**Kick-off: ball screw linear module**

Our customer builds and runs its own assembly and test lines, and its maintenance crews pay for every stopped hour. It wants one compact ball screw linear module as its standard horizontal axis. We expect to sell 1,500 a year. It is a mid-priced product: cost counts, but not at the expense of repairs.

**Work**
- Working travel at least 160 mm, at 0.2 m/s, with a 60 kg payload.
- Thrust 2 kN at the load face, with up to 2.5 kN pressing down on the middle of that face.
- At least 800 km of rated life at those loads.
- Positioning within 0.1 mm over the travel.
- A run into either end at 3,000 motor rpm must not damage the module.

**Room**
- At most 630 mm long over the drive journal, 75 mm wide and 95 mm high.
- At most 7 kg, so that one fitter can change it.

**What it must fit**
- The customer's servo motors: up to 750 W, drive limited to 2.4 Nm, 7.2 Nm if that limit fails, 3,000 rpm. Their mounts need an 8 mm plain journal, a 46 mm centring spigot and four M6 threads on 42 x 55 mm.
- Its tooling plates: eight M6 threads in two rows 50 mm apart at 58.3 mm pitch, and four 8 H7 centring holes at 33.3 mm pitch on the centre line.
- Flat machine beds, with fixing from the sides by M4 square nuts.
- Its magnetic field switches, adjustable along either side.

Motor, switches and cables are the customer's.

**Surroundings and upkeep**
- Indoor halls at 5 to 45 °C, with dust and dry chips falling on the axis.
- Greasing from either side without dismantling.
- The outer dust seals and the screw bearings must be replaceable without taking the carriage off its guide.

Processes and suppliers are open.

# The design

**What the motor allows**

The lead comes first, because the motor is given. At 2 kN and 90 % efficiency, a 5 mm lead needs 2,000 x 0.005 / (2π x 0.9) = 1.77 Nm. I allow 0.4 Nm for idling, an estimate still to be measured, which makes 2.17 Nm against 2.4. A 10 mm lead would need 3.5 Nm before idling. At 5 mm, 0.2 m/s is 2,400 rpm, within the motor's 3,000.

I take a 16 x 5 screw. With a 13.7 mm core and about 505 mm between bearings, its critical speed is above 6,000 rpm even if both ends are taken as hinged. It is bought with its nut fitted and its ends machined to order, since ball tracks need a specialist. Its 12 kN rating gives (12/2)³ million turns x 5 mm = 1,080 km, before preload.

**Stacking guide and screw in 75 mm**

Two rails with the nut between them need 34 + 28 + 34 = 96 mm before any walls. One rail with the screw beside it needs 34 + 28 mm plus two 8.5 mm walls, 79 mm. Both are too wide. So one size 15 rail lies on the frame's floor and the screw runs above it, 50 mm over the underside. The frame is 65 mm wide and the load face 85 mm high.

The blocks' screws pass down on both sides of the ball screw, 26 mm apart. They would cut into the 28 mm nut, so the nut takes the drive end of the carriage and the two blocks follow it, 81 mm apart. That puts the middle of the load face almost over one block. It carries 2.41 kN of the 2.5 kN. Thrust acts 35 mm above the screw and adds 70 Nm / 0.081 m = 0.86 kN. At 3.27 kN, a block rated at 9.9 kN lasts (9.9/3.27)³ x 100 km, about 2,770 km.

**One profile for bed, guide and switches**

The frame is extruded in 6063-T6, 500 mm long. Its section is about 1,500 mm², or 2.0 kg; in steel it would weigh 5.9 kg and take the module to nearly 10 kg, over the limit. Milling it from solid would start with a 6.2 kg bar, and 1,500 a year carries a die. Each side has two T-slots and a sensor groove. Only the rail's seat, shoulder and screw holes and the ends need machining.

The carriage is extruded too, 217 mm long. The tooling pattern alone spans 175 mm. A 25.4 mm neck passes through the frame's 27 mm slot, and a keel inside holds the nut and sits on the blocks.

**Keeping chips out of a slot with a carriage in it**

Rubber lips would have to part round the 25.4 mm neck and would gape at both its ends. A steel strip, 36 x 0.1 mm, stays closed. It stands still on two magnet strips; acetal deflectors lift it 7.7 mm through the carriage and lay it down again. It must be magnetic, hence stainless 430, rolled hard. The 45 mm bends stress it to 220 GPa x 0.05/45, about 240 MPa, against a yield strength of at least 600. Moulded caps hold a felt wiper at each end of the carriage. Moulded hoods cover the strip's clamps.

**Holding the screw at one end**

Between 20 and 45 °C an aluminium frame outgrows a steel screw by about 0.14 mm. With both ends fixed rigidly, that would load the screw with more than 6 kN. So the drive end is fixed and the far end floats, with 0.7 mm behind the screw's tip.

The fixed bearing is a preloaded double-row thrust unit, 10 x 34 x 20. At 2 kN its 13 kN rating gives (13/2)³ million turns, 1,370 km. It sits in a turned steel sleeve, whose bearing bore, thread and motor spigot are made in one chucking. A slotted lock nut clamps the inner ring and a threaded ring the outer. A 6900 ball bearing supports the far end.

The drive block and end plate are milled from 6061-T6. Two dowels locate each on the frame, so its bearing lines up with the guide, and four M5 screws hold it.

**Running into the end**

Payload, screw and rotor carry about 9 J at 3,000 rpm, and the motor keeps pushing. A polyurethane ring of 1.8 kN/mm, on an aluminium tube round the screw, gives way by 5 mm at 9 kN. Cap and hood are still 8 mm apart at first touch, so 3 mm remain. At 7.2 Nm the stall force is about 8.1 kN, or 4.5 mm. A run at 3,000 rpm with 7.2 Nm behind it needs 10 mm (9 J + 8.1 kN x 10 mm = 90 J, at 18 kN), so cap and hood collide. A slip coupling on the drive journal must limit the torque; its setting, above 2.4 Nm yet low enough to keep the blow within 9 kN, has to be worked out.

At the far end the blow acts above all four screws. Tilting about the plate's lower edge puts about 6.3 kN on each upper M5, against a proof load of 8.2 kN in class 8.8. Their tightening torque has yet to be worked out: it must keep the plate seated without taking the screws past that load. At the drive end the lock nut's 6 Nm gives roughly 3 kN of clamp, so a 9 kN blow can lift the bearing off its shoulder for an instant. The lock nut should be checked after a crash. Its clamp must exceed 9 kN; the torque for that, and what it adds to idling, must be settled with the bearing's maker.

**Grease, switches and cables**

Two nipples on each side feed cross bores and a gallery. From there one bore leads to the nut and another to a connector between the runner blocks. The connector also carries the switch magnets. The module itself has no cables; switch leads lie in the side grooves.

**Building and repairing it**

Magnet strips and rail go into the frame. Connector, blocks, nut and screw go into the carriage, which runs onto the rail from the frame's end. The drive block follows, then the fixed bearing from outside, the floating bearing and the end plate. Deflectors, strip, felts, caps, clamps and hoods come next, plugs and nipples last.

With the lock nut and the near hood off, drawing off the drive block pulls the fixed bearing from the screw, and it then leaves the sleeve through the motor face. The floating bearing can be drawn off once the far hood, end plate and circlip are off. The strip threads through with the carriage in place. The blocks' screws lie under the strip, so changing a block means drawing the strip first.

**A run into the end can still do damage**

The model that follows has neither the slip coupling nor the higher clamp. Both hold up its release.

**Check against the brief**

- Travel: met, 182 mm between buffers against 160.
- Payload and speed: met; 0.2 m/s is 2,400 rpm, and the stops are sized for 60 kg at 0.25 m/s.
- Thrust: not yet shown; the calculated 2.17 of 2.4 Nm rests on the estimate for idling, and the higher clamp adds to it. That leaves little for hard acceleration at full thrust; idle torque to be tested, above all at 5 °C, where the grease is stiffest.
- Load and life: met by the guide; not shown for the screw, the shortest-lived at 1,080 km, and its fixed bearing. For 800 km they may carry 2.21 and 2.39 kN, preload included. The makers must state the preloads; if these take the load higher, larger ratings are needed.
- Positioning: not shown. A T7 screw allows 0.052 mm in 300 mm and the nut is preloaded, but between 20 and 45 °C the screw grows by another 0.05 mm over the travel. That uses up the 0.1 mm, so it needs a finer lead grade or a heat correction in the customer's drive.
- End impact: not met; the fixed bearing's joint opens, and at 7.2 Nm the ring runs out of room. To be tested after both changes.
- Size: met, 569.5 x 65 x 85 mm in 630 x 75 x 95.
- Mass: met by estimate, 5.9 kg of 7.
- Temperature: the floating end frees the screw; the steel rail and strip on the aluminium frame are to be tested at both limits.
- Motor, tooling and bed interfaces: met in size (8 mm journal, 46 mm spigot, M6 on 42 x 55 mm; tooling M6 on 58.3 x 50 mm, 8 mm holes at 33.3 mm, whose H7 must go on the drawing; slots for M4 square nuts), except that room for the slip coupling in the customer's motor mounts is still to be checked. The lock nut stands 1 mm in front of the spigot, so the motor mount must leave room there. Nuts enter the T-slots at the far end only.
- Switches: to be tested; 10.9 mm lie between magnet and groove.
- Dust and chips: to be tested, with the strip's fatigue life.
- Greasing and repairs: met by the layout. The runner blocks have six threads tapped to order, so spares must be stocked.
- Volume: suits dies and small moulds.
- Cost: not costed; parts and assembly must be priced before release.

design.py (build123d, millimetres) builds the pieces and their assembly, and ends with product, the parts list, where each made piece names the folder of its shop programs. Part 1 of 2:

FILE: design.py
"""Ball screw linear module, size 65: one ball rail and a 16 x 5 ball screw under a steel sealing strip."""
import functools
import math

from build123d import *


AXIS_Z = 50
EDGE = 0.3  # broken edges and the mouths of holes
LEAD_IN = 0.5
DRAFT, ROOT_R = 0.6, 0.6  # mouldings
DRILL_POINT, JIG_DRILL_POINT = 140, 118
PITCH = {2: 0.4, 3: 0.5, 4: 0.7, 5: 0.8, 6: 1}  # ISO 261, coarse
FINE_PITCH = 1
CLEARANCE = {2: 2.4, 3: 3.4, 4: 4.5, 5: 5.5}  # ISO 273, medium

# Frame
FRAME_L, FRAME_W = 500, 65
FOOT_CHAMFER = 2.5
SIDE_H, SHOULDER_H, RIDGE_H, RIDGE_W = 65, 66, 70.4, 46
SHOULDER_R, CORNER_R, DIE_R = 2, 1, 0.4
STRIP_BED_W, STRIP_Z = 36.6, 70
FLOOR_Z, ROOM_W, ROOM_TOP, HAUNCH, OPENING_W = 11.5, 48, 66.5, 6, 27  # the channel inside
T_SLOT_Z, SENSOR_SLOT_Z, SLOT_MOUTH = (16.5, 54), 27.3, 4.2
T_SLOT = (2, 6, 7.4)  # lip, depth and inner height, for DIN 562 M4 square nuts
SENSOR_SLOT = (1.4, 4.6, 6.4)  # the same for magnetic field sensors
MAGNET_STRIP_Y, MAGNET_STRIP_W, MAGNET_STRIP_H, MAGNET_GROOVE_W = 16.3, 3, 1.5, 3.2
UPPER_PORT, MIDDLE_PORT, LOWER_PORT = (28, 61.5), (28, 36), (17.5, 7.5)  # y, z of the screw ports
PORT_GAPE, PORT_REACH = 60, 9  # the ports in the thick floor are open; those in the walls are drilled from the solid
END_SCREW = 5
END_SCREW_DEPTH = 18
# Two ISO 2338 m6 pins locate each end block from the rail's seat and shoulder, its bearing within 0.05 of the nut's axis.
DOWEL_AT, DOWEL_D, DOWEL_L, DOWEL_DRILL = (26, 8), 4, 12, 3.8
DOWEL_TIGHT = (3.98, DOWEL_L / 2, DOWEL_DRILL, 7.5)  # reamed P7 in the end blocks: size and depth, drill and depth
DOWEL_SLIDING = (4.02, 8, DOWEL_DRILL, 8.5)  # reamed F7 in the frame

# Ball rail and runner blocks, ISO 12090-1 size 15
RAIL_L, RAIL_W, RAIL_H, RAIL_Z, RAIL_SEAT_W = 490, 15, 16.2, 9, 18
RAIL_FLANK = [(7.5, 0), (7.5, 4), (5.3, 6.2), (5.3, 9.3), (7.5, 11.5), (7.5, 13.7), (5, RAIL_H)]
RAIL_SCREW, RAIL_PITCH, RAIL_HOLES, RAIL_WEB = 4, 60, 8, 10
RAIL_CAP_D, RAIL_CAP_H, RAIL_CAP_PRESS = 7.5, 1.5, 0.08
RAIL_HOLE_X = [FRAME_L / 2 + (k - (RAIL_HOLES - 1) / 2) * RAIL_PITCH for k in range(RAIL_HOLES)]
RUNNER_L, RUNNER_BODY_L, RUNNER_W, RUNNER_H, RUNNER_GAP, RUNNER_PLAY = 58, 39, 34, 24, 4, 0.03
RUNNER_X, RUNNER_PITCH = (-3, 78), (15, 26)  # from the middle of the carriage; screws along and across
RUNNER_SCREW, RUNNER_THREAD = 4, 6  # six threads, tapped to order in place of the standard's four
RUNNER_HOLES = [(k * RUNNER_PITCH[0], side * RUNNER_PITCH[1] / 2) for k in (-1, 0, 1) for side in (-1, 1)]
RUNNER_TOP = RAIL_Z + RUNNER_H

# Drive block and end plate
BODY_W = 64  # end blocks, hoods, carriage and caps
BLOCK_BOTTOM, BLOCK_TOP, ROOF_W, ROOF_SLOPE, BLOCK_CHAMFER = 3, 84, 37, 20, 1
DRIVE_BLOCK_T, END_PLATE_T = 24, 10.5
HEAD_SLOT_W, HEAD_SLOT_DEPTH = 9, 5
MOTOR_SCREW, MOTOR_PITCH = 6, (42, 55)
NOTCH_H, NOTCH_DEPTH = 8, 6
MOTOR_DEPTH, PLATE_THREAD_DEPTH = 12, 7.8
NOTCH_R = 2.1  # the cutter's corner

# End stops: a polyurethane ring of 98 Shore A (55 MPa, 1.8 kN/mm) on a tube. Payload, screw and rotor at 3000 rpm (9 J)
# with the motor's 2.4 N m behind them press it in by 5 mm; a stall at three times that torque by 4.5.
OVERRUN = 8  # left between cap and hood when the carriage meets a buffer
BOSS_D, BOSS_H, STOP_SEAT_D, STOP_SEAT = 37, 6, 32, 4.5
STOP_BORE, STOP_SPIGOT, STOP_PLAY = 23, 4, 0.1  # the bore passes over the floating bearing
NOSE_D, NOSE_L, NOSE_NECK, BARB_D, BARB_RAMP, BARB_TIP_D = 25.4, 5, 2.5, 26.2, 2, 24.6
BUFFER_D, BUFFER_BORE, BUFFER_L = 36, 25, 16

# Fixed bearing, along the axis from the frame's drive end
SPIGOT_D, SPIGOT_H, SLEEVE_D = 46, 10.5, 47
SLEEVE_FACE = -DRIVE_BLOCK_T - SPIGOT_H
SLEEVE_PRESS, FLANGE_D, FLANGE_T, FLANGE_SEAT_D, FLANGE_GAP = 0.07, 51, 3, 51.5, 0.1
FIXED_BORE, FIXED_D, FIXED_W = 10, 34, 20  # double-row thrust unit; its bore leaves the screw's core as a shoulder all round
SLEEVE_BORE = FIXED_D + 0.02  # pressing the sleeve in closes it by 0.010 to 0.015, to the middle of H6
FIXED_INNER_D, FIXED_OUTER_BORE, FIXED_BALL = 19, 25, 5
RING_THREAD, RING_BORE, RING_PIN_CIRCLE, PIN_HOLE_D = 38, 26, 31.5, 2.5
RING_T, PIN_HOLE_DEPTH, RELIEF_W = 8, 4, 2
FIXED_X = SLEEVE_FACE + RING_T
LOCK_NUT_D, LOCK_NUT_T, LOCK_NUT_CHAMFER, LOCK_SLOT_W, LOCK_SLOT_DEPTH = 22, 9, 0.6, 4, 1.5
LOCK_SLOT_R = 1.1  # the cutter's corner
JAM_SCREW, JAM_CIRCLE, INDEX_HOLE_D, INDEX_CIRCLE = 2, 16, 1.2, 14
JAM_SEAT_D = 4.4  # DIN 974-1, for ISO 4762 M2
# A saw cut runs right through the nut's thread and leaves its lip on a bridge at the rim; the jam screws
# draw the lip toward the body, so that the two clamp opposite flanks.
JAM_LIP, JAM_SLIT, JAM_BRIDGE_Y = 3, 1, 8.5
LOCK_NUT_X = FIXED_X - LOCK_NUT_T

# Floating bearing 6900 and its DIN 6799 clip
FLOAT_BORE, FLOAT_D, FLOAT_W, FLOAT_INNER_D, FLOAT_OUTER_BORE = 10, 22, 6, 13.8, 19
FLOAT_X, FLOAT_POCKET = 499, 8.5
CLIP_GROOVE_D, CLIP_D, CLIP_T, CLIP_GROOVE_W = 8, 16, 1, 1.05

# Ball screw 16 x 5 to ISO 3408, right-handed: a bought unit, its ends machined to these sizes
JOURNAL_D, JOURNAL_END, JOURNAL_L = 8, -59, 22.5
SCREW_D, LEAD, SCREW_END, THREAD_RELIEF_D = 16, 5, 507.8, 8.6
BEARING_PRESS = 0.002  # j5 seats
SCREW_SHOULDER = FIXED_X + FIXED_W
BALL_D, BALL_CIRCLE_R = 3, 8.4
ARCH_R, CONTACT_ANGLE, ARCH_END, TRACK_FLARE = 1.65, 45, 64, 40  # pointed arch with eased edges
ARCH_OFFSET = (ARCH_R - BALL_D / 2) * math.sin(math.radians(CONTACT_ANGLE))
NUT_D, NUT_L, NUT_BORE, NUT_PLAY = 28, 42, 17.6, 0.03
TRACK_START = -LEAD / 4  # where the track crosses the nut's x axis
NUT_WIPER_D, NUT_WIPER_T = 22, 3
RETAINER_THREAD, RETAINER_T, RETAINER_BORE, RETAINER_PIN_CIRCLE = 30, 8.5, 19, 24
RETAINER_THREAD_DEPTH, RETAINER_CORE_DEPTH = 10, 12
KEY_AT, KEY_W, KEY_L, KEYWAY_DEPTH, KEYWAY_R, KEY_PLAY = -13.3, 4, 8, 2.2, 0.5, 0.1  # DIN 6885 width
KEY_H, KEY_FOOT, KEY_FOOT_T, KEY_FOOT_R, KEY_SCREW_Y = 5, (10, -19, 4), 2.5, 2, -15

# Carriage, from its middle
CARRIAGE_X, CARRIAGE_L, TABLE_Z, SKIRT_Z, TABLE_CHAMFER = 234, 217, 85, 67, 0.5
TUNNEL_W, TUNNEL_Z = 47.4, 70.9  # clears the frame's ridge
NECK_W, NECK_Z, KEEL_W, KEEL_CHAMFER, SCREW_WAY_D, REFERENCE_H = 25.4, 65.7, 38, 3, 18, 2
CHANNEL_W, CHANNEL_Z, CHANNEL_H = 41, 75.2, 3.5  # the strip's way
NUT_X = -CARRIAGE_L / 2 + RETAINER_T + NUT_L / 2
LOAD_SCREW, LOAD_PITCH, CENTRING_D, CENTRING_PITCH = 6, (58.3, 50), 8, 33.3
LOAD_DEPTH, CENTRING_DEPTH = 9, 5
PLUG_HOLE_D = 8.2
PLUG_H, PLUG_WALL, PLUG_PLAY, PLUG_SEAT = 3, 1, 0.1, 3.2  # never proud of the load face
PLUG_BARB, PLUG_RAMP, PLUG_GROOVE_D, PLUG_GROOVE_W = 0.3, 1, 9.2, 1.5
HEAD_WAY_D, HEAD_SEAT_Z = 7.5, 58  # the runner blocks' screws sit below the frame's lips
PLUGS = [(x + dx, y) for x in RUNNER_X for dx, y in RUNNER_HOLES]
NIPPLE_X, NIPPLE_SEAT_D, NIPPLE_HEAD, NIPPLE_FLATS = 41, 8.5, 3, 5.5  # DIN 3405, M3
NIPPLE_Z = 73
SIDE_PORT_X, SIDE_PORT_Z = (-34.5, 23.8), 75  # behind their plugs, blind threads for a switching cam
SMALL_SCREW, SMALL_DEPTH, SHORT_DEPTH, NIPPLE_THREAD = 3, 9, 6.5, 4
GALLERY_Z, GALLERY_PLUG, GALLERY_DEPTH, NUT_FEED_D = 71.8, 4, 6, 3  # grease ways
DROP_D, DROP_Y, DROP_LEAN = 3.5, -13.2, 5.5  # leans past the screw to the runner blocks
CONNECTOR_X, CONNECTOR_L = sum(RUNNER_X) / 2, RUNNER_X[1] - RUNNER_X[0] - RUNNER_L
CONNECTOR_H, CONNECTOR_BRIDGE, CONNECTOR_ARCH_W = 11, 7, 17
CONNECTOR_SCREWS = [(-8.5, -12.5), (8.5, 12.5)]
FEED_D, FEED_DEPTH = 2, 3.5
INLET_RING_BORE, O_RING_BORE, O_RING_CORD, O_RING_SEAT = 4, 3, 1, 0.75
MAGNET_D, MAGNET_T, MAGNET_X, MAGNET_SEAT_D = 6, 3, -2.5, 6.1

# Sealing strip, carriage caps and hoods
STRIP_W = 36
STRIP_T, STRIP_R, STRIP_ANGLE, STRIP_FLAT, STRIP_END_GAP = 0.1, 45, 23.5, 0.5, 0.5  # its wave through the carriage bends it to 240 MPa
STRIP_LIFT = 2 * STRIP_R * (1 - math.cos(math.radians(STRIP_ANGLE))) + STRIP_FLAT * math.sin(math.radians(STRIP_ANGLE))
STRIP_RUN = 2 * STRIP_R * math.sin(math.radians(STRIP_ANGLE)) + STRIP_FLAT * math.cos(math.radians(STRIP_ANGLE))
CAP_L, CAP_TOP, CAP_CHAMFER, CAP_BORE = 25, 84, 2, 7
COVER_SCREW = (27, 75.3)  # y, z in caps and hoods
CAP_WALL, CAP_ROOM_W, CAP_SEAT = 2.2, 41.4, 4
CAP_CORES = [(27.8, 66.4, 4.6, 8, 22), (21.5, 80.3, 4.6, 2.6, 21), (25.5, 80, 8, 2.6, 2.5)]  # y, z, width, height, depth
WAVE_FOOT = CAP_L - CAP_WALL  # from the carriage's end face; the crest lies inside its channel
WAVE_CREST = WAVE_FOOT - STRIP_RUN
DEFLECTOR_L, DEFLECTOR_W, RAMP_L, SHOE_FROM, SHOE_TOP, TONGUE_L = 22.3, 40.6, 2.5, 7, 74.2, 19
SADDLE_FROM, SADDLE_TO, SADDLE_NOSE, SLIDE_GAP = -18, -2.5, 0.8, 0.05
CHEEK_TOP, TONGUE_H = 81.3, 3  # the cap's roof holds the deflector down
FELT_T, FELT_H, FELT_SQUEEZE = 3, 6, 1
LEDGE_W, LEDGE_T = 35, 1.6  # presses the felt on the strip
FELT_X = CAP_L - CAP_WALL - FELT_T
HOOD_L, HOOD_BOTTOM, HOOD_TOP, HOOD_EAVE_R = 17.5, 66.4, 83.7, 2
HOOD_SLOT, HOOD_SLOT_DEPTH = (7.8, 6.4), 4.5
HOOD_WALL, HOOD_RIB, HOOD_ROOM_W, HOOD_ROOM_TOP, HOOD_BOSS_D = 2, 1.4, 45.2, 80.8, 7.6
HOOD_CORES = [(27.8, 67.7, 4.6, 8, 11), (27.8, 66.3, 3.8, 5.2, 15.5)]
CLAMP_T, CLAMP_ROOM_Z = 2, 72.8
CLAMP_L, CLAMP_R, CLAMP_SCREW_L = 16.5, 1, 6
CLAMP_SCREW_X, CLAMP_SCREW_Y, KEY_HOLE_D = 10, 15, 2.5
INSERT_D, INSERT_L, INSERT_TOP, CLAMP_SCREW_TOP = 4, 4, 77.2, 80

BUFFER_TIP = HOOD_L + OVERRUN + CAP_L
STOP_L = BUFFER_TIP - BUFFER_L - BOSS_H
TRAVEL = (BUFFER_TIP + CARRIAGE_L / 2 - CARRIAGE_X, FRAME_L - BUFFER_TIP - CARRIAGE_L / 2 - CARRIAGE_X)
SIDES = (-1, 1)
ON_BASE = (Align.CENTER, Align.CENTER, Align.MIN)
HANGING = (Align.CENTER, Align.CENTER, Align.MAX)
STANDING = (Align.CENTER, Align.MIN)


def polar(radius, angle):
    return radius * math.cos(math.radians(angle)), radius * math.sin(math.radians(angle))


def both_sides(half):
    """A symmetric outline from its right half, listed upward."""
    return [*half, *[(-y, z) for y, z in reversed(half)]]


def facing_x(way, x, y=0, z=AXIS_Z):
    """A place whose z axis points along the travel, with its y axis up."""
    return Location(Plane((x, y, z), x_dir=(0, way, 0), z_dir=(way, 0, 0)))


def facing_y(way, x, y, z):
    return Location(Plane((x, y, z), x_dir=(1, 0, 0), z_dir=(0, way, 0)))


def facing_down(x, y, z):
    return Location((x, y, z), (180, 0, 0))


def pairs(way, x, *spots):
    """Left and right places on an end face."""
    return [facing_x(way, x, side * y, z) for y, z in spots for side in SIDES]


def half_section(*points):
    """A face through (radius, z) points, to be revolved about z."""
    with BuildSketch(Plane.XZ) as section:
        with BuildLine():
            Polyline(*points, close=True)
        make_face()
    return section.sketch


@functools.cache
def stepped_hole(d, depth, drill, drill_depth, angle=DRILL_POINT):
    """A chamfered hole of d over a drilled one with its point; the mouth is at z = 0."""
    point = drill / 2 / math.tan(math.radians(angle / 2))
    steps = [(d / 2, -depth), (drill / 2, -depth)] if d > drill else []
    with BuildPart() as hole:
        revolve(half_section((0, 0), (d / 2 + EDGE, 0), (d / 2, -EDGE), *steps, (drill / 2, -drill_depth), (0, -drill_depth - point)), Axis.Z)
    return hole.part


def tap_drill(d, depth):
    """Diameter and depth of the hole under a thread."""
    return round(d - PITCH[d], 2), depth + 3 * PITCH[d]


def tapped_hole(d, depth, angle=DRILL_POINT):
    return stepped_hole(d, depth, *tap_drill(d, depth), angle)


@functools.cache
def seat(d, depth, lead=LEAD_IN):
    """A flat-bottomed bore with a lead-in; the mouth is at z = 0."""
    with BuildPart() as bore:
        revolve(half_section((0, 0), (d / 2 + lead, 0), (d / 2, -lead), (d / 2, -depth), (0, -depth)), Axis.Z)
    return bore.part


# ---------------------------------------------------------------- frame and ends

def frame_section(stock=0):
    """The frame's extrusion; stock is left on the rail's seat and shoulder."""
    with BuildSketch() as section:
        Polygon(*both_sides([(FRAME_W / 2 - FOOT_CHAMFER, 0), (FRAME_W / 2, FOOT_CHAMFER), (FRAME_W / 2, SIDE_H),
                             (RIDGE_W / 2, SHOULDER_H), (RIDGE_W / 2, RIDGE_H)]), align=None)
        fillet([corner for corner in section.vertices() if not math.isclose(corner.Y, SIDE_H)], CORNER_R)
        fillet([corner for corner in section.vertices() if math.isclose(corner.Y, SIDE_H)], SHOULDER_R)
        with BuildSketch(mode=Mode.PRIVATE) as hollows:
            for z, (lip, depth, height) in [*[(z, T_SLOT) for z in T_SLOT_Z], (SENSOR_SLOT_Z, SENSOR_SLOT)]:
                with Locations((FRAME_W / 2, z)):
                    Rectangle(lip + depth, SLOT_MOUTH)
                with Locations((FRAME_W / 2 - (lip + depth) / 2, z)):
                    Rectangle(depth - lip, height)
            with Locations(LOWER_PORT):
                Circle((END_SCREW - PITCH[END_SCREW]) / 2)
                Polygon((0, 0), *[polar(PORT_REACH, 90 + side * PORT_GAPE / 2) for side in SIDES], align=None)
            mirror(about=Plane.YZ)
            Polygon(*both_sides([(ROOM_W / 2, FLOOR_Z), (ROOM_W / 2, ROOM_TOP - HAUNCH), (ROOM_W / 2 - HAUNCH, ROOM_TOP),
                                 (OPENING_W / 2, ROOM_TOP), (OPENING_W / 2, TABLE_Z)]), align=None)
        add(hollows.sketch, mode=Mode.SUBTRACT)
        fillet(section.vertices(Select.LAST), DIE_R)
        with Locations((0, STRIP_Z)):
            Rectangle(STRIP_BED_W, RIDGE_H, align=STANDING, mode=Mode.SUBTRACT)
        with Locations(*[(side * MAGNET_STRIP_Y, STRIP_Z) for side in SIDES]):
            Rectangle(MAGNET_GROOVE_W, 2 * MAGNET_STRIP_H, mode=Mode.SUBTRACT)
        with Locations(((RAIL_W - RAIL_SEAT_W) / 2, RAIL_Z + stock)):
            Rectangle(RAIL_SEAT_W - 2 * stock, RAIL_H, align=STANDING, mode=Mode.SUBTRACT)
    return section.sketch


FRAME_THREADS = pairs(-1, 0, UPPER_PORT, LOWER_PORT) + pairs(1, FRAME_L, MIDDLE_PORT, LOWER_PORT)
FRAME_DOWELS = pairs(-1, 0, DOWEL_AT) + pairs(1, FRAME_L, DOWEL_AT)


def make_frame():
    with BuildPart() as frame:
        extrude(Plane.YZ * frame_section(), FRAME_L, dir=(1, 0, 0))
        with Locations(*[(x, 0, 0) for x in RAIL_HOLE_X]):
            Cylinder(RAIL_SCREW / 2, FLOOR_Z, align=ON_BASE, mode=Mode.SUBTRACT)
        with Locations(*FRAME_THREADS):
            add(tapped_hole(END_SCREW, END_SCREW_DEPTH, JIG_DRILL_POINT), mode=Mode.SUBTRACT)
        with Locations(*FRAME_DOWELS):
            add(stepped_hole(*DOWEL_SLIDING, JIG_DRILL_POINT), mode=Mode.SUBTRACT)
    return frame.part


def roof(top):
    """The eave and the edge of the flat top, on the right side."""
    return [(BODY_W / 2, top - (BODY_W - ROOF_W) / 2 * math.tan(math.radians(ROOF_SLOPE))), (ROOF_W / 2, top)]


def block_outline():
    with BuildSketch() as outline:
        Polygon(*both_sides([(BODY_W / 2, BLOCK_BOTTOM), *roof(BLOCK_TOP)]), align=None)
        chamfer([corner for corner in outline.vertices() if corner.Y < BLOCK_TOP - EDGE], BLOCK_CHAMFER)
    return outline.sketch


def head_slots(side_port):
    """Seats for four screw heads, open to the sides and to the underside."""
    with BuildSketch() as slots:
        for side in SIDES:
            y, z = side * side_port[0], side_port[1]
            SlotCenterPoint((y + side * HEAD_SLOT_W / 2, z), (y, z), HEAD_SLOT_W)
            y, z = side * LOWER_PORT[0], LOWER_PORT[1]
            SlotCenterPoint((y, z - HEAD_SLOT_W / 2), (y, z), HEAD_SLOT_W)
    return slots.sketch


MOTOR_HOLES = pairs(-1, -DRIVE_BLOCK_T, *[(MOTOR_PITCH[0] / 2, AXIS_Z + side * MOTOR_PITCH[1] / 2) for side in SIDES])


def make_drive_block():
    with BuildPart() as block:
        extrude(Plane.YZ * block_outline(), DRIVE_BLOCK_T, dir=(-1, 0, 0))
        chamfer(block.faces().sort_by(Axis.X)[0].edges(), BLOCK_CHAMFER)
        extrude(Plane.YZ.offset(-DRIVE_BLOCK_T) * head_slots(UPPER_PORT), HEAD_SLOT_DEPTH, dir=(1, 0, 0), mode=Mode.SUBTRACT)
        with Locations(facing_x(1, 0)):
            add(seat(FLANGE_SEAT_D, FLANGE_T, EDGE), mode=Mode.SUBTRACT)
        with Locations(facing_x(1, -FLANGE_T)):
            add(seat(SLEEVE_D, DRIVE_BLOCK_T), mode=Mode.SUBTRACT)
        with Locations(*pairs(1, 0, UPPER_PORT, LOWER_PORT)):
            add(seat(CLEARANCE[END_SCREW], DRIVE_BLOCK_T, EDGE), mode=Mode.SUBTRACT)
        with Locations(*pairs(1, 0, DOWEL_AT)):
            add(stepped_hole(*DOWEL_TIGHT), mode=Mode.SUBTRACT)
        with Locations(*pairs(1, 0, COVER_SCREW)):
            add(tapped_hole(SMALL_SCREW, SMALL_DEPTH), mode=Mode.SUBTRACT)
        with Locations(*MOTOR_HOLES):
            add(tapped_hole(MOTOR_SCREW, MOTOR_DEPTH), mode=Mode.SUBTRACT)
    return block.part


def plate_notches():
    """Ways for nuts into the frame's T-slots."""
    with BuildSketch() as notches:
        with Locations(*[(side * BODY_W / 2, z) for side in SIDES for z in T_SLOT_Z]):
            RectangleRounded(2 * NOTCH_DEPTH, NOTCH_H, NOTCH_R)
    return notches.sketch


def make_end_plate():
    with BuildPart() as plate:
        extrude(Plane.YZ * block_outline(), END_PLATE_T, dir=(1, 0, 0))
        chamfer(plate.faces().sort_by(Axis.X)[-1].edges(), BLOCK_CHAMFER)
        extrude(Plane.YZ * plate_notches(), END_PLATE_T, dir=(1, 0, 0), mode=Mode.SUBTRACT)
        extrude(Plane.YZ.offset(END_PLATE_T) * head_slots(MIDDLE_PORT), HEAD_SLOT_DEPTH, dir=(-1, 0, 0), mode=Mode.SUBTRACT)
        with Locations(facing_x(-1, -BOSS_H)):
            Cylinder(BOSS_D / 2, BOSS_H, align=HANGING)
            add(seat(STOP_SEAT_D, STOP_SEAT), mode=Mode.SUBTRACT)
        with Locations(facing_x(-1, STOP_SEAT - BOSS_H)):
            add(seat(FLOAT_D, BOSS_H - STOP_SEAT + FLOAT_POCKET), mode=Mode.SUBTRACT)
        with Locations(*pairs(-1, 0, MIDDLE_PORT, LOWER_PORT)):
            add(seat(CLEARANCE[END_SCREW], END_PLATE_T, EDGE), mode=Mode.SUBTRACT)
        with Locations(*pairs(-1, 0, DOWEL_AT)):
            add(stepped_hole(*DOWEL_TIGHT), mode=Mode.SUBTRACT)
        with Locations(*pairs(-1, 0, COVER_SCREW)):
            add(tapped_hole(SMALL_SCREW, PLATE_THREAD_DEPTH), mode=Mode.SUBTRACT)
    return plate.part


SLEEVE_R, RELIEF_END = (SLEEVE_D + SLEEVE_PRESS) / 2, FIXED_X + LEAD_IN
SLEEVE_OUTSIDE = [(SPIGOT_D / 2 - LEAD_IN, SLEEVE_FACE), (SPIGOT_D / 2, SLEEVE_FACE + LEAD_IN), (SPIGOT_D / 2, -DRIVE_BLOCK_T - LEAD_IN),
                  (SLEEVE_R, -DRIVE_BLOCK_T), (SLEEVE_R, -FLANGE_T), (FLANGE_D / 2, -FLANGE_T), (FLANGE_D / 2, -FLANGE_GAP)]


def make_bearing_sleeve():
    with BuildPart() as sleeve:
        revolve(half_section((RING_BORE / 2, SLEEVE_FACE), *SLEEVE_OUTSIDE, (BOSS_D / 2, -FLANGE_GAP), (BOSS_D / 2, BOSS_H), (RING_BORE / 2, BOSS_H)), Axis.Z)
        with Locations(facing_down(0, 0, SLEEVE_FACE)):
            add(seat(RING_THREAD, RELIEF_END - SLEEVE_FACE, EDGE), mode=Mode.SUBTRACT)
        with Locations(facing_down(0, 0, RELIEF_END)):
            Cylinder(RING_THREAD / 2 + EDGE, RELIEF_W, align=ON_BASE, mode=Mode.SUBTRACT)
            add(seat(SLEEVE_BORE, SCREW_SHOULDER - RELIEF_END), mode=Mode.SUBTRACT)
        with Locations((0, 0, BOSS_H)):
            add(seat(STOP_SEAT_D, STOP_SEAT), mode=Mode.SUBTRACT)
    return sleeve.part


THREAD_CHAMFER = 0.7 * FINE_PITCH


def threaded_ring(thread, bore, thickness, pin_circle):
    """A ring with an outside thread and four holes for a pin wrench in its face at z = 0."""
    with BuildPart() as ring:
        Cylinder(thread / 2, thickness, align=HANGING)
        chamfer(ring.edges().filter_by(GeomType.CIRCLE), THREAD_CHAMFER)
        add(seat(bore, thickness, EDGE), mode=Mode.SUBTRACT)
        with PolarLocations(pin_circle / 2, 4):
            add(seat(PIN_HOLE_D, PIN_HOLE_DEPTH, EDGE), mode=Mode.SUBTRACT)
    return ring.part


def make_bearing_ring():
    return threaded_ring(RING_THREAD, RING_BORE, RING_T, RING_PIN_CIRCLE)


def make_nut_retainer():
    return threaded_ring(RETAINER_THREAD, RETAINER_BORE, RETAINER_T, RETAINER_PIN_CIRCLE)


JAM_HOLES = [polar(JAM_CIRCLE / 2, 45 + 90 * k) for k in range(4)]
INDEX_HOLES = [(0, side * INDEX_CIRCLE / 2) for side in SIDES]


def wrench_slots():
    with BuildSketch() as slots:
        with PolarLocations(LOCK_NUT_D / 2 + LOCK_SLOT_DEPTH, 4):
            RectangleRounded(4 * LOCK_SLOT_DEPTH, LOCK_SLOT_W, LOCK_SLOT_R)
    return slots.sketch


def make_lock_nut():
    with BuildPart() as nut:
        Cylinder(LOCK_NUT_D / 2, LOCK_NUT_T, align=HANGING)
        chamfer(nut.edges().sort_by(Axis.Z)[-1], LOCK_NUT_CHAMFER)
        add(seat(FIXED_BORE, LOCK_NUT_T, EDGE), mode=Mode.SUBTRACT)
        with BuildSketch(Plane.XY.offset(-JAM_LIP)):
            with Locations((0, JAM_BRIDGE_Y)):
                Rectangle(2 * LOCK_NUT_D, LOCK_NUT_D, align=(Align.CENTER, Align.MAX))
        extrude(amount=-JAM_SLIT, mode=Mode.SUBTRACT)
        extrude(wrench_slots(), -LOCK_NUT_T, mode=Mode.SUBTRACT)
        with Locations(*JAM_HOLES):
            for d, depth in ((JAM_SEAT_D, JAM_SCREW), (CLEARANCE[JAM_SCREW], JAM_LIP), (JAM_SCREW, LOCK_NUT_T)):
                Cylinder(d / 2, depth, align=HANGING, mode=Mode.SUBTRACT)
        with Locations(*INDEX_HOLES):
            Cylinder(INDEX_HOLE_D / 2, JAM_LIP, align=HANGING, mode=Mode.SUBTRACT)
    return nut.part


STOP_SPIGOT_R = (STOP_SEAT_D - STOP_PLAY) / 2
STOP_FOOT = [(STOP_SPIGOT_R - LEAD_IN, -STOP_SPIGOT), (STOP_SPIGOT_R, LEAD_IN - STOP_SPIGOT), (STOP_SPIGOT_R, 0), (BUFFER_D / 2, 0)]
STOP_NOSE = [(BARB_TIP_D / 2, STOP_L + NOSE_L), (BARB_D / 2, STOP_L + NOSE_L - BARB_RAMP), (BARB_D / 2, STOP_L), (BUFFER_D / 2, STOP_L)]


def make_stop_tube():
    with BuildPart() as tube:
        revolve(half_section((STOP_BORE / 2, -STOP_SPIGOT), *STOP_FOOT, *reversed(STOP_NOSE), (STOP_BORE / 2, STOP_L + NOSE_L)), Axis.Z)
        with BuildSketch(Plane.XY.offset(STOP_L)):
            Circle(BUFFER_D)
            Circle(NOSE_D / 2, mode=Mode.SUBTRACT)
        extrude(amount=NOSE_NECK, mode=Mode.SUBTRACT)
    return tube.part


def make_buffer():
    with BuildPart() as buffer:
        Cylinder(BUFFER_D / 2, BUFFER_L, align=ON_BASE)
        Hole(BUFFER_BORE / 2)
    return buffer.part


# ---------------------------------------------------------------- the bought ball screw, and its key

def arch_point(angle):
    """Depth from the balls' circle and half width of the track, so many degrees up its flank."""
    depth, width = polar(ARCH_R, angle)
    return depth - ARCH_OFFSET, width - ARCH_OFFSET


@functools.cache
def track_turn():
    """One turn of the screw's ball track."""
    depth, width = arch_point(ARCH_END)
    flank = [arch_point(math.degrees(math.asin(ARCH_OFFSET / ARCH_R))), arch_point(CONTACT_ANGLE), (depth, width)]
    mouth = width + depth * math.tan(math.radians(TRACK_FLARE))
    with BuildPart() as turn:
        with BuildLine() as path:
            Helix(LEAD, LEAD, BALL_CIRCLE_R)
        with BuildSketch(Plane.XZ):
            with BuildLine():
                for side in SIDES:
                    arch = ThreePointArc(*[(BALL_CIRCLE_R - h, side * z) for h, z in flank])
                    Line(arch @ 1, (BALL_CIRCLE_R, side * mouth))
                Line((BALL_CIRCLE_R, -mouth), (BALL_CIRCLE_R, mouth))
            make_face()
        sweep(path=path.line, is_frenet=True)
    return turn.part


SCREW_TRACK_START = (CARRIAGE_X + NUT_X + TRACK_START) % LEAD


def make_screw_shaft():
    journal, thread, bearing, step = JOURNAL_D / 2, FIXED_BORE / 2, (FIXED_BORE + BEARING_PRESS) / 2, JOURNAL_END + JOURNAL_L
    drive_end = [(journal - LEAD_IN, JOURNAL_END), (journal, JOURNAL_END + LEAD_IN), (journal, step), (thread - THREAD_CHAMFER, step),
                 (thread, step + THREAD_CHAMFER), (thread, FIXED_X), (bearing, FIXED_X + RELIEF_W), (bearing, SCREW_SHOULDER), (SCREW_D / 2, SCREW_SHOULDER)]
    floating = (FLOAT_BORE + BEARING_PRESS) / 2
    far_end = [(SCREW_D / 2, FLOAT_X), (floating, FLOAT_X), (floating, SCREW_END - LEAD_IN), (floating - LEAD_IN, SCREW_END)]
    with BuildPart() as shaft:
        revolve(half_section((0, JOURNAL_END), *drive_end, *far_end, (0, SCREW_END)).rotate(Axis.Z, 90), Axis.Z)
        for start, width, d in ((FIXED_X, RELIEF_W, THREAD_RELIEF_D), (FLOAT_X + FLOAT_W, CLIP_GROOVE_W, CLIP_GROOVE_D)):
            with BuildSketch(Plane.XY.offset(start)):
                Circle(SCREW_D)
                Circle(d / 2, mode=Mode.SUBTRACT)
            extrude(amount=width, mode=Mode.SUBTRACT)
        turns = range(math.floor(SCREW_SHOULDER / LEAD) - 1, math.ceil(FLOAT_X / LEAD) + 1)
        with Locations(*[(0, 0, SCREW_TRACK_START + k * LEAD) for k in turns]):
            add(track_turn(), mode=Mode.SUBTRACT)
    return shaft.part


def make_ball_nut():
    """The nut with its keyway and grease hole; its track, balls and returns are left out"""
    with BuildPart() as nut:
        Cylinder((NUT_D - NUT_PLAY) / 2, NUT_L)
        chamfer(nut.edges().filter_by(GeomType.CIRCLE), LEAD_IN)
        Hole(NUT_BORE / 2)
        with Locations((0, 0, NUT_L / 2), facing_down(0, 0, -NUT_L / 2)):
            add(seat(NUT_WIPER_D, NUT_WIPER_T, EDGE), mode=Mode.SUBTRACT)
        with BuildSketch(Plane(facing_y(-1, 0, -NUT_D / 2, KEY_AT))):
            SlotOverall(KEY_L, KEY_W, rotation=90)
        extrude(amount=-KEYWAY_DEPTH, mode=Mode.SUBTRACT)
        fillet(nut.faces(Select.LAST).filter_by(Axis.Y).sort_by(Axis.Y)[0].edges(), KEYWAY_R)
        with Locations(facing_y(1, 0, NUT_D / 2, KEY_AT)):
            Cylinder(FEED_D / 2, NUT_D / 2, align=HANGING, mode=Mode.SUBTRACT)
    return nut.part


def make_nut_wiper():
    """Has the screw's profile: it rubs on the crest and its tooth fills the track."""
    with BuildPart() as wiper:
        add(make_bush(NUT_WIPER_D, SCREW_D, -NUT_WIPER_T))
        with Locations(*[(0, 0, (TRACK_START - NUT_L / 2) % LEAD - k * LEAD) for k in (1, 2)]):
            add(track_turn())
        Box(NUT_D, NUT_D, NUT_WIPER_T, align=HANGING, mode=Mode.INTERSECT)
    return wiper.part


def key_foot():
    length, start, end = KEY_FOOT
    with BuildSketch() as foot:
        with Locations((0, (start + end) / 2)):
            RectangleRounded(length, end - start, KEY_FOOT_R)
    return foot.sketch


def key_tongue():
    with BuildSketch() as tongue:
        SlotOverall(KEY_L - 2 * EDGE, KEY_W - KEY_PLAY)
    return tongue.sketch


def make_nut_key():
    with BuildPart() as key:
        extrude(key_foot(), -KEY_FOOT_T)
        extrude(key_tongue(), KEY_H)
        chamfer(key.faces().sort_by(Axis.Z)[-1].edges(), EDGE)
        with Locations((0, KEY_SCREW_Y)):
            Hole(CLEARANCE[SMALL_SCREW] / 2)
    return key.part


# ---------------------------------------------------------------- carriage

def carriage_section(stock=0):
    """The carriage's extrusion; stock is left on the table and on the runner blocks' seat."""
    with BuildSketch() as section:
        Polygon(*both_sides([(KEEL_W / 2, RUNNER_TOP - stock), (KEEL_W / 2, NECK_Z - KEEL_CHAMFER), (KEEL_W / 2 - KEEL_CHAMFER, NECK_Z),
                             (NECK_W / 2, NECK_Z), (NECK_W / 2, TUNNEL_Z), (TUNNEL_W / 2, TUNNEL_Z), (TUNNEL_W / 2, SKIRT_Z),
                             (BODY_W / 2, SKIRT_Z), (BODY_W / 2, TABLE_Z + stock)]), align=None)
        fillet([corner for corner in section.vertices() if AXIS_Z < corner.Y < CHANNEL_Z], DIE_R)
        chamfer(section.vertices().group_by(Axis.Y)[-1], TABLE_CHAMFER + stock)
        with Locations((KEEL_W / 2, RUNNER_TOP)):
            Rectangle((KEEL_W - RUNNER_W) / 2 + stock, REFERENCE_H, align=Align.MAX)
        with Locations((0, AXIS_Z)):
            Circle(SCREW_WAY_D / 2, mode=Mode.SUBTRACT)
        with Locations((0, GALLERY_Z)):
            Circle((GALLERY_PLUG - PITCH[GALLERY_PLUG]) / 2, mode=Mode.SUBTRACT)
        with Locations((0, CHANNEL_Z)):
            RectangleRounded(CHANNEL_W, CHANNEL_H, DIE_R, align=STANDING, mode=Mode.SUBTRACT)
    return section.sketch


LOAD_HOLES, CENTRING_HOLES = list(GridLocations(*LOAD_PITCH, 4, 2)), list(GridLocations(CENTRING_PITCH, 0, 4, 1))
NIPPLE_SEATS = [facing_y(side, way * NIPPLE_X, side * (BODY_W / 2 - NIPPLE_HEAD), NIPPLE_Z) for side in SIDES for way in SIDES]
SIDE_PORTS = [facing_y(side, x, side * BODY_W / 2, SIDE_PORT_Z) for side in SIDES for x in SIDE_PORT_X]
GALLERY_ENDS = [facing_x(way, way * CARRIAGE_L / 2, 0, GALLERY_Z) for way in SIDES]
KEEL_THREADS = [facing_down(x, y, RUNNER_TOP) for x, y in [(NUT_X + KEY_AT, KEY_SCREW_Y), *[(CONNECTOR_X + x, y) for x, y in CONNECTOR_SCREWS]]]
DROP = Location((NIPPLE_X, DROP_Y, RUNNER_TOP), (180 - DROP_LEAN, 0, 0))
DROP_DEPTH = NIPPLE_Z - RUNNER_TOP


def make_carriage():
    with BuildPart() as carriage:
        extrude(Plane.YZ * carriage_section(), CARRIAGE_L / 2, both=True)
        # load face
        with Locations((0, 0, TABLE_Z)):
            with Locations(*LOAD_HOLES):
                add(tapped_hole(LOAD_SCREW, LOAD_DEPTH), mode=Mode.SUBTRACT)
            with Locations(*CENTRING_HOLES):
                add(seat(CENTRING_D, CENTRING_DEPTH, EDGE), mode=Mode.SUBTRACT)
            with Locations(*PLUGS):
                add(seat(PLUG_HOLE_D, PLUG_SEAT, EDGE), mode=Mode.SUBTRACT)
                with Locations((0, 0, -PLUG_SEAT)):
                    Cylinder(PLUG_GROOVE_D / 2, PLUG_GROOVE_W, align=ON_BASE, mode=Mode.SUBTRACT)
                CounterBoreHole(CLEARANCE[RUNNER_SCREW] / 2, HEAD_WAY_D / 2, TABLE_Z - HEAD_SEAT_Z)
        # seat of the ball nut, its retainer and its key
        with Locations(facing_x(-1, -CARRIAGE_L / 2)):
            add(seat(RETAINER_THREAD, RETAINER_THREAD_DEPTH, EDGE), mode=Mode.SUBTRACT)
            Cylinder((RETAINER_THREAD - FINE_PITCH) / 2, RETAINER_CORE_DEPTH, align=HANGING, mode=Mode.SUBTRACT)
            Cylinder(NUT_D / 2, RETAINER_T + NUT_L, align=HANGING, mode=Mode.SUBTRACT)
        with BuildSketch(Plane.XY.offset(RUNNER_TOP)):
            with Locations((NUT_X + KEY_AT, 0)):
                SlotOverall(KEY_L, KEY_W)
        extrude(amount=KEY_H, mode=Mode.SUBTRACT)
        # threads for the caps, the key, the lube connector and the port plugs
        with Locations(*[place for way in SIDES for place in pairs(way, way * CARRIAGE_L / 2, COVER_SCREW)]):
            add(tapped_hole(SMALL_SCREW, SMALL_DEPTH), mode=Mode.SUBTRACT)
        with Locations(*KEEL_THREADS, *SIDE_PORTS):
            add(tapped_hole(SMALL_SCREW, SHORT_DEPTH), mode=Mode.SUBTRACT)
        # grease: two cross bores, the gallery between them, a feed to the nut and a drop to the runner blocks
        with Locations(*NIPPLE_SEATS):
            Cylinder(NIPPLE_SEAT_D / 2, NIPPLE_HEAD, align=ON_BASE, mode=Mode.SUBTRACT)
            add(stepped_hole(SMALL_SCREW, SHORT_DEPTH, SMALL_SCREW - PITCH[SMALL_SCREW], BODY_W / 2 - NIPPLE_HEAD), mode=Mode.SUBTRACT)
        with Locations(*GALLERY_ENDS):
            add(seat(GALLERY_PLUG, GALLERY_DEPTH, EDGE), mode=Mode.SUBTRACT)
        with Locations((NUT_X + KEY_AT, 0, GALLERY_Z)):
            Cylinder(NUT_FEED_D / 2, GALLERY_Z - AXIS_Z, align=HANGING, mode=Mode.SUBTRACT)
        with Locations(DROP * Location((0, 0, DROP_D))):
            add(stepped_hole(DROP_D, 0, DROP_D, DROP_DEPTH + DROP_D, JIG_DRILL_POINT), mode=Mode.SUBTRACT)
    return carriage.part


INLET_X = NIPPLE_X - CONNECTOR_X
INLET, OUTLETS = Location((INLET_X, DROP_Y, 0)), [facing_x(way, way * CONNECTOR_L / 2, 0, -FEED_DEPTH) for way in SIDES]
CONNECTOR_PLUG = facing_y(1, INLET_X, RUNNER_W / 2, -FEED_DEPTH)
MAGNET_SEATS = [facing_y(side, MAGNET_X, side * RUNNER_W / 2, SENSOR_SLOT_Z - RUNNER_TOP) for side in SIDES]


def make_lube_connector():
    with BuildPart() as connector:
        Box(CONNECTOR_L, RUNNER_W, CONNECTOR_H, align=HANGING)
        with Locations((0, 0, -CONNECTOR_BRIDGE)):
            Box(CONNECTOR_L, CONNECTOR_ARCH_W, CONNECTOR_H, align=HANGING, mode=Mode.SUBTRACT)
        with Locations(*CONNECTOR_SCREWS):
            Hole(CLEARANCE[SMALL_SCREW] / 2)
        for places, ring_bore, depth in (([INLET], INLET_RING_BORE, FEED_DEPTH), (OUTLETS, O_RING_BORE, CONNECTOR_L / 2)):
            with Locations(*places):
                Cylinder(ring_bore / 2 + O_RING_CORD, O_RING_SEAT, align=HANGING, mode=Mode.SUBTRACT)
                Cylinder(FEED_D / 2, depth, align=HANGING, mode=Mode.SUBTRACT)
        with Locations(CONNECTOR_PLUG):
            add(stepped_hole(GALLERY_PLUG, GALLERY_DEPTH, GALLERY_PLUG - PITCH[GALLERY_PLUG], RUNNER_W / 2 - DROP_Y), mode=Mode.SUBTRACT)
        with Locations(*MAGNET_SEATS):
            Cylinder(MAGNET_SEAT_D / 2, MAGNET_T, align=HANGING, mode=Mode.SUBTRACT)
    return connector.part


def make_carriage_plug():
    body, crest = (PLUG_HOLE_D - PLUG_PLAY) / 2, PLUG_HOLE_D / 2 + PLUG_BARB
    with BuildPart() as plug:
        revolve(half_section((0, 0), (body, 0), (body, PLUG_RAMP + PLUG_BARB - PLUG_H), (crest, PLUG_RAMP - PLUG_H), (crest - LEAD_IN, -PLUG_H), (0, -PLUG_H)), Axis.Z)
        with BuildSketch(Plane.XY.offset(-PLUG_H)):
            Circle(PLUG_HOLE_D / 2 - PLUG_WALL)
        extrude(amount=PLUG_H - PLUG_WALL, taper=DRAFT, mode=Mode.SUBTRACT)
        # a flat on the barb leaves the gate's vestige room in the groove
        split(bisect_by=Plane.YZ.offset(PLUG_HOLE_D / 2), keep=Keep.BOTTOM)
    return plug.part


# ---------------------------------------------------------------- sealing strip and its covers

def cored_out(cores):
    """Drafted hollows from a cover's back face, left and right."""
    with BuildPart() as hollows:
        for y, z, width, height, depth in cores:
            with BuildSketch(Plane.YZ):
                with Locations((-y, z), (y, z)):
                    RectangleRounded(width, height, 2 * DIE_R)
            extrude(amount=depth, taper=DRAFT)
    return hollows.part


def felt_ledge():
    """Stands on the inside of the cap's front wall; its ramp rides up on the felt as the cap goes on."""
    with BuildPart() as ledge:
        with BuildSketch(Plane.YZ.offset(CAP_L - CAP_WALL)):
            with Locations((0, STRIP_Z + STRIP_T + FELT_H - FELT_SQUEEZE)):
                Rectangle(LEDGE_W, LEDGE_T, align=STANDING)
        extrude(amount=-FELT_T - FELT_SQUEEZE, taper=DRAFT)
        chamfer(ledge.edges().group_by(Axis.X)[0].sort_by(Axis.Z)[0], FELT_SQUEEZE)
    return ledge.part


def cap_room():
    """The cap's pocket for the deflector and the felt, open to the back and below."""
    with BuildPart() as room:
        with BuildSketch(Plane.YZ):
            with Locations((0, SKIRT_Z)):
                RectangleRounded(CAP_ROOM_W, CAP_TOP - CAP_WALL - SKIRT_Z, CORNER_R, align=STANDING)
        extrude(amount=CAP_L - CAP_WALL, taper=DRAFT)
        fillet(room.faces().sort_by(Axis.X)[-1].edges(), ROOT_R)
        add(felt_ledge(), mode=Mode.SUBTRACT)
    return room.part


def make_carriage_cap():
    with BuildPart() as cap:
        with BuildSketch(Plane.YZ) as outline:
            Polygon(*both_sides([(TUNNEL_W / 2, TUNNEL_Z), (TUNNEL_W / 2, SKIRT_Z), (BODY_W / 2, SKIRT_Z), (BODY_W / 2, CAP_TOP)]), align=None)
            chamfer(outline.vertices().group_by(Axis.Y)[-1], CAP_CHAMFER)
            fillet([corner for corner in outline.vertices() if corner.Y < CHANNEL_Z], CORNER_R)
        extrude(amount=CAP_L, taper=DRAFT)
        fillet(cap.faces().sort_by(Axis.X)[-1].edges(), LEAD_IN)
        add(cap_room(), mode=Mode.SUBTRACT)
        add(cored_out(CAP_CORES), mode=Mode.SUBTRACT)
        with BuildSketch(*[Plane(place) for place in pairs(-1, CAP_L, COVER_SCREW)]):
            Circle(CAP_BORE / 2)
        extrude(amount=CAP_L - CAP_SEAT, taper=DRAFT, mode=Mode.SUBTRACT)
        with Locations(*pairs(1, CAP_SEAT, COVER_SCREW)):
            Hole(CLEARANCE[SMALL_SCREW] / 2)
    return cap.part


def strip_wave(rise):
    """One S of the strip's path from its crest outward, so far above the strip's middle."""
    crest = STRIP_Z + STRIP_T / 2 + STRIP_LIFT + rise
    with BuildLine() as wave:
        upper = JernArc((WAVE_CREST, crest), (1, 0), STRIP_R + rise, -STRIP_ANGLE)
        slope = PolarLine(upper @ 1, STRIP_FLAT, -STRIP_ANGLE)
        JernArc(slope @ 1, slope % 1, STRIP_R - rise, STRIP_ANGLE)
    return wave.wire()


def under_wave(rise):
    """All that lies below the strip's S."""
    wave = strip_wave(rise)
    with BuildSketch() as region:
        with BuildLine():
            add(wave)
            Polyline(wave @ 1, (WAVE_FOOT, SKIRT_Z), (WAVE_CREST, SKIRT_Z), wave @ 0)
        make_face()
    return region.sketch


def make_strip_deflector():
    """Two cheeks carry a ramp under the strip and a shoe over it; two tongues plug into the carriage's channel and carry a saddle under the crest."""
    gap = STRIP_T / 2 + SLIDE_GAP
    with BuildPart() as deflector:
        # ramp and shoe
        with BuildSketch(Plane.XZ):
            add(under_wave(-gap))
            Rectangle(RAMP_L, TABLE_Z, align=Align.MIN, mode=Mode.INTERSECT)
        with BuildSketch(Plane.XZ):
            Polygon((SHOE_FROM, TUNNEL_Z), (FELT_X, TUNNEL_Z), (FELT_X - SLIDE_GAP, SHOE_TOP), (SHOE_FROM + SLIDE_GAP, SHOE_TOP), align=None)
            add(under_wave(gap), mode=Mode.SUBTRACT)
        extrude(amount=DEFLECTOR_W / 2, both=True)
        # cheeks, trimmed with the rest to the drafted outline
        with BuildSketch(Plane.XY.offset(TUNNEL_Z)):
            with GridLocations(0, STRIP_BED_W + CAP_L, 1, 2):
                Rectangle(2 * CAP_L, CAP_L)
        extrude(amount=CHEEK_TOP - TUNNEL_Z, taper=DRAFT)
        with BuildSketch(Plane.XY.offset(TUNNEL_Z)):
            Rectangle(DEFLECTOR_L, DEFLECTOR_W, align=(Align.MIN, Align.CENTER))
        extrude(amount=CHEEK_TOP - TUNNEL_Z, taper=DRAFT, mode=Mode.INTERSECT)
        chamfer(deflector.edges().group_by(Axis.Z)[-1], LEAD_IN)
        # tongues, and between them the saddle, whose nose leads the strip's end up as it is threaded
        tongue_y = (DEFLECTOR_W + STRIP_BED_W) / 4
        with Locations(*[(EDGE - TONGUE_L / 2, side * tongue_y, CHANNEL_Z) for side in SIDES]):
            Box(TONGUE_L, (DEFLECTOR_W - STRIP_BED_W) / 2 - 4 * SLIDE_GAP, TONGUE_H, align=ON_BASE)
        chamfer(deflector.edges().group_by(Axis.X)[0], EDGE)
        crest = STRIP_Z + STRIP_LIFT - SLIDE_GAP
        with BuildSketch(Plane.XZ):
            add(under_wave(-gap))
            with Locations((SADDLE_FROM, CHANNEL_Z)):
                Rectangle(SADDLE_TO - SADDLE_FROM, CHANNEL_H, align=Align.MIN, mode=Mode.INTERSECT)
            Polygon((SADDLE_FROM, CHANNEL_Z), (WAVE_CREST, CHANNEL_Z), (WAVE_CREST, crest), (SADDLE_FROM, CHANNEL_Z + SADDLE_NOSE), align=None)
        extrude(amount=tongue_y, both=True)
    return deflector.part


def make_strip_wiper():
    with BuildPart() as felt:
        with BuildSketch():
            RectangleRounded(STRIP_W, FELT_H, LEAD_IN)
        extrude(amount=FELT_T)
    return felt.part


def make_sealing_strip():
    """Flat spring strip, drawn with the elastic wave that the carriage lifts in it."""
    start, end = STRIP_END_GAP - CARRIAGE_X, FRAME_L - STRIP_END_GAP - CARRIAGE_X
    crest, foot = CARRIAGE_L / 2 + WAVE_CREST, CARRIAGE_L / 2 + WAVE_FOOT
    with BuildPart() as strip:
        with BuildSketch(Plane.XZ):
            with BuildLine():
                for z in (STRIP_Z, STRIP_Z + STRIP_T):
                    wave = strip_wave(z - STRIP_Z - STRIP_T / 2).translate((CARRIAGE_L / 2, 0))
                    add([wave, wave.mirror(Plane.YZ)])
                    Line((start, z), (-foot, z))
                    Line((-crest, z + STRIP_LIFT), (crest, z + STRIP_LIFT))
                    Line((foot, z), (end, z))
                for x in (start, end):
                    Line((x, STRIP_Z), (x, STRIP_Z + STRIP_T))
            make_face()
        extrude(amount=STRIP_W / 2, both=True)
    return strip.part

def hood_hollow():
    """What is cored out of a hood from below: the room round two bosses, and in these the inserts' seats and the holes for the key."""
    bosses = [(CLAMP_SCREW_X, side * CLAMP_SCREW_Y) for side in SIDES]
    with BuildPart() as hollow:
        with BuildSketch(Plane.XY.offset(SIDE_H)):
            with Locations((HOOD_L / 2, 0)):
                RectangleRounded(HOOD_L - 2 * HOOD_WALL, HOOD_ROOM_W, HOOD_WALL)
        extrude(amount=HOOD_ROOM_TOP - SIDE_H, taper=DRAFT)
        fillet(hollow.faces().sort_by(Axis.Z)[-1].edges(), ROOT_R)
        with BuildSketch(Plane.XY.offset(HOOD_ROOM_TOP)):
            with Locations(*bosses):
                Circle(HOOD_BOSS_D / 2)
        with BuildSketch(Plane.XY.offset(HOOD_ROOM_TOP)):
            with Locations(*bosses):
                Rectangle(HOOD_L, HOOD_RIB, align=(Align.MIN, Align.CENTER))
        extrude(amount=INSERT_TOP - INSERT_L - HOOD_ROOM_TOP, taper=DRAFT, mode=Mode.SUBTRACT)
        with Locations((0, 0, SIDE_H)), Locations(*bosses):
            Cylinder(INSERT_D / 2, INSERT_TOP - SIDE_H, align=ON_BASE)
        for d, bottom, top in ((CLEARANCE[SMALL_SCREW], INSERT_TOP, CLAMP_SCREW_TOP), (KEY_HOLE_D, CLAMP_SCREW_TOP, TABLE_Z)):
            with BuildSketch(Plane.XY.offset(bottom)):
                with Locations(*bosses):
                    Circle(d / 2)
            extrude(amount=top - bottom, taper=DRAFT)
    return hollow.part


def hood_screw_holes():
    radius, length = CLEARANCE[SMALL_SCREW] / 2, HOOD_L - HOOD_SLOT_DEPTH
    with BuildPart() as holes:
        with Locations(*pairs(1, 0, COVER_SCREW)):
            Cone(radius + length * math.tan(math.radians(DRAFT)), radius, length, align=ON_BASE)
    return holes.part


def make_hood():
    with BuildPart() as hood:
        with BuildSketch(Plane.YZ) as outline:
            Polygon(*both_sides([(STRIP_BED_W / 2, CLAMP_ROOM_Z), (STRIP_BED_W / 2, TUNNEL_Z), (TUNNEL_W / 2, TUNNEL_Z), (TUNNEL_W / 2, HOOD_BOTTOM),
                                 (BODY_W / 2, HOOD_BOTTOM), *roof(HOOD_TOP)]), align=None)
            fillet([corner for corner in outline.vertices() if corner.Y > CHANNEL_Z], HOOD_EAVE_R)
            fillet([corner for corner in outline.vertices() if corner.Y < CHANNEL_Z], 2 * DIE_R)
        extrude(amount=HOOD_L, taper=DRAFT)
        fillet(hood.faces().sort_by(Axis.X)[-1].edges(), DIE_R)
        add(cored_out(HOOD_CORES), mode=Mode.SUBTRACT)
        add(hood_hollow(), mode=Mode.SUBTRACT)
        with BuildSketch(*[Plane(place) for place in pairs(-1, HOOD_L, COVER_SCREW)]):
            with Locations((0, (HOOD_SLOT[1] - HOOD_SLOT[0]) / 2)):
                SlotOverall(*HOOD_SLOT, rotation=90)
        extrude(amount=HOOD_SLOT_DEPTH, taper=DRAFT, mode=Mode.SUBTRACT)
        add(hood_screw_holes(), mode=Mode.SUBTRACT)
    return hood.part


def make_strip_clamp():
    with BuildPart() as clamp:
        with BuildSketch():
            RectangleRounded(CLAMP_L, STRIP_W, CLAMP_R)
        extrude(amount=CLAMP_T)
    return clamp.part


# ---------------------------------------------------------------- bought parts, to their catalogue sizes

def make_rail():
    with BuildPart() as rail:
        with BuildSketch(Plane.YZ):
            Polygon(*both_sides(RAIL_FLANK), align=None)
        extrude(amount=RAIL_L / 2, both=True)
        chamfer([edge for face in rail.faces().filter_by(Axis.X) for edge in face.edges()], LEAD_IN)
        with Locations((0, 0, RAIL_H)), GridLocations(RAIL_PITCH, 0, RAIL_HOLES, 1):
            CounterBoreHole(CLEARANCE[RAIL_SCREW] / 2, RAIL_CAP_D / 2, RAIL_H - RAIL_WEB)
    return rail.part


def runner_section(inset=0, play=RUNNER_PLAY):
    with BuildSketch() as way:
        Polygon(*both_sides(RAIL_FLANK), align=None)
        offset(amount=play, kind=Kind.INTERSECTION)
    with BuildSketch() as section:
        with Locations((0, RUNNER_GAP)):
            Rectangle(RUNNER_W - 2 * inset, RUNNER_H - RUNNER_GAP - inset, align=STANDING)
        chamfer(section.vertices(), LEAD_IN)
        add(way.sketch, mode=Mode.SUBTRACT)
    return section.sketch


def make_runner_block():
    with BuildPart() as block:
        extrude(Plane.YZ * runner_section(), RUNNER_BODY_L / 2, both=True)
        with Locations(*[(x, y, RUNNER_H) for x, y in RUNNER_HOLES]):
            Cylinder(RUNNER_SCREW / 2, RUNNER_THREAD + 1, align=HANGING, mode=Mode.SUBTRACT)
    return block.part


def make_runner_end_cap():
    """Turns the balls, carries the end seal and takes in the grease."""
    length = (RUNNER_L - RUNNER_BODY_L) / 2
    with BuildPart() as cap:
        extrude(Plane.YZ * runner_section(EDGE, EDGE), length, dir=(1, 0, 0))
        with Locations(facing_x(1, length, 0, RUNNER_H - FEED_DEPTH)):
            Cylinder(FEED_D / 2, length / 2 + FEED_D, align=HANGING, mode=Mode.SUBTRACT)
        with Locations((length / 2, 0, RUNNER_H - FEED_DEPTH)):
            Cylinder(FEED_D / 3, RUNNER_H, align=HANGING, mode=Mode.SUBTRACT)
    return cap.part


def make_plain_pin(d, length, edge):
    """Dowels, magnets and rail caps."""
    with BuildPart() as pin:
        Cylinder(d / 2, length, align=ON_BASE)
        chamfer(pin.edges().filter_by(GeomType.CIRCLE), edge)
    return pin.part


def make_magnet_strip():
    with BuildPart() as strip:
        Box(FRAME_L, MAGNET_STRIP_W, MAGNET_STRIP_H, align=HANGING)
    return strip.part


def make_cap_screw(d, length):
    head, key = {2: (3.8, 1.5), 3: (5.5, 2.5), 4: (7, 3), 5: (8.5, 4)}[d]  # ISO 4762
    with BuildPart() as screw:
        Cylinder(head / 2, d, align=ON_BASE)
        Cylinder(d / 2, length, align=HANGING)
        rims = screw.edges().filter_by(GeomType.CIRCLE).sort_by(Axis.Z)
        chamfer([rims[0], rims[-1]], d / 10)
        with BuildSketch(Plane.XY.offset(d)):
            RegularPolygon(key / 2, 6, major_radius=False)
        extrude(amount=-0.55 * d, mode=Mode.SUBTRACT)
    return screw.part


def make_set_screw(d, length):
    with BuildPart() as screw:
        Cylinder(d / 2, length, align=HANGING)
        chamfer(screw.edges().sort_by(Axis.Z)[0], 0.12 * d)
        with BuildSketch():
            RegularPolygon(d / 4, 6, major_radius=False)
        extrude(amount=-0.4 * length, mode=Mode.SUBTRACT)
    return screw.part


def make_bush(d, bore, length):
    """Plain rings and threaded inserts."""
    with BuildPart() as bush:
        with BuildSketch():
            Circle(d / 2)
            Circle(bore / 2, mode=Mode.SUBTRACT)
        extrude(amount=length)
    return bush.part


def make_outer_ring(d, ring_bore, seal_bore, width):
    """A bearing's outer ring with its seals."""
    with BuildPart() as ring:
        Cylinder(d / 2, width, align=ON_BASE)
        chamfer(ring.edges().filter_by(GeomType.CIRCLE), EDGE)
        with Locations((0, 0, width), facing_down(0, 0, 0)):
            CounterBoreHole(seal_bore / 2 + SLIDE_GAP, ring_bore / 2, EDGE)
    return ring.part


def ball_rows(play=0):
    """The fixed bearing's two rows of balls, each drawn as a ring"""
    with BuildPart() as rows:
        with Locations((0, 0, FIXED_W / 4), (0, 0, 3 * FIXED_W / 4)):
            Torus((FIXED_INNER_D + FIXED_OUTER_BORE) / 4, FIXED_BALL / 2 + play)
    return rows.part


def make_fixed_bearing_inner():
    with BuildPart() as ring:
        add(make_bush(FIXED_INNER_D, FIXED_BORE, FIXED_W))
        chamfer(ring.edges().filter_by(GeomType.CIRCLE).group_by(SortBy.RADIUS)[0], EDGE)
        add(ball_rows())
    return ring.part


def make_fixed_bearing_outer():
    with BuildPart() as ring:
        add(make_outer_ring(FIXED_D, FIXED_OUTER_BORE, FIXED_INNER_D, FIXED_W))
        add(ball_rows(RUNNER_PLAY), mode=Mode.SUBTRACT)
    return ring.part


def make_floating_bearing_inner():
    with BuildPart() as ring:
        add(make_bush(FLOAT_INNER_D, FLOAT_BORE, FLOAT_W))
        chamfer(ring.edges().filter_by(GeomType.CIRCLE).group_by(SortBy.RADIUS)[0], EDGE)
    return ring.part


def make_circlip():
    with BuildPart() as clip:
        add(make_bush(CLIP_D, CLIP_GROOVE_D, CLIP_T))
        Box(CLIP_D, 0.87 * CLIP_GROOVE_D, CLIP_T, align=(Align.MIN, Align.CENTER, Align.MIN), mode=Mode.SUBTRACT)
    return clip.part


def make_grease_nipple():
    with BuildPart() as nipple:
        with BuildSketch():
            RegularPolygon(NIPPLE_FLATS / 2, 6, major_radius=False, rotation=30)
        extrude(amount=NIPPLE_HEAD)
        Cylinder(SMALL_SCREW / 2, NIPPLE_THREAD, align=HANGING)
        with Locations((0, 0, NIPPLE_HEAD)):
            CounterSinkHole(SMALL_SCREW / 5, NIPPLE_FLATS / 2 - LEAD_IN, counter_sink_angle=110)
    return nipple.part


def make_o_ring(bore):
    with BuildPart() as ring:
        Torus((bore + O_RING_CORD) / 2, O_RING_CORD / 2)
    return ring.part


def screw_angle(stroke):
    return -360 * stroke / LEAD


def sunk(depth):
    return Location((0, 0, -depth))


def copies(name, last, first=1):
    return [f"{name}-{k}" for k in range(first, last + 1)]


def put(names, way, travel):
    return {"put": [names] if isinstance(names, str) else names, "from": list(way), "travel": travel}


if __name__ == "__main__":
    at_carriage = Location((CARRIAGE_X, 0, 0))
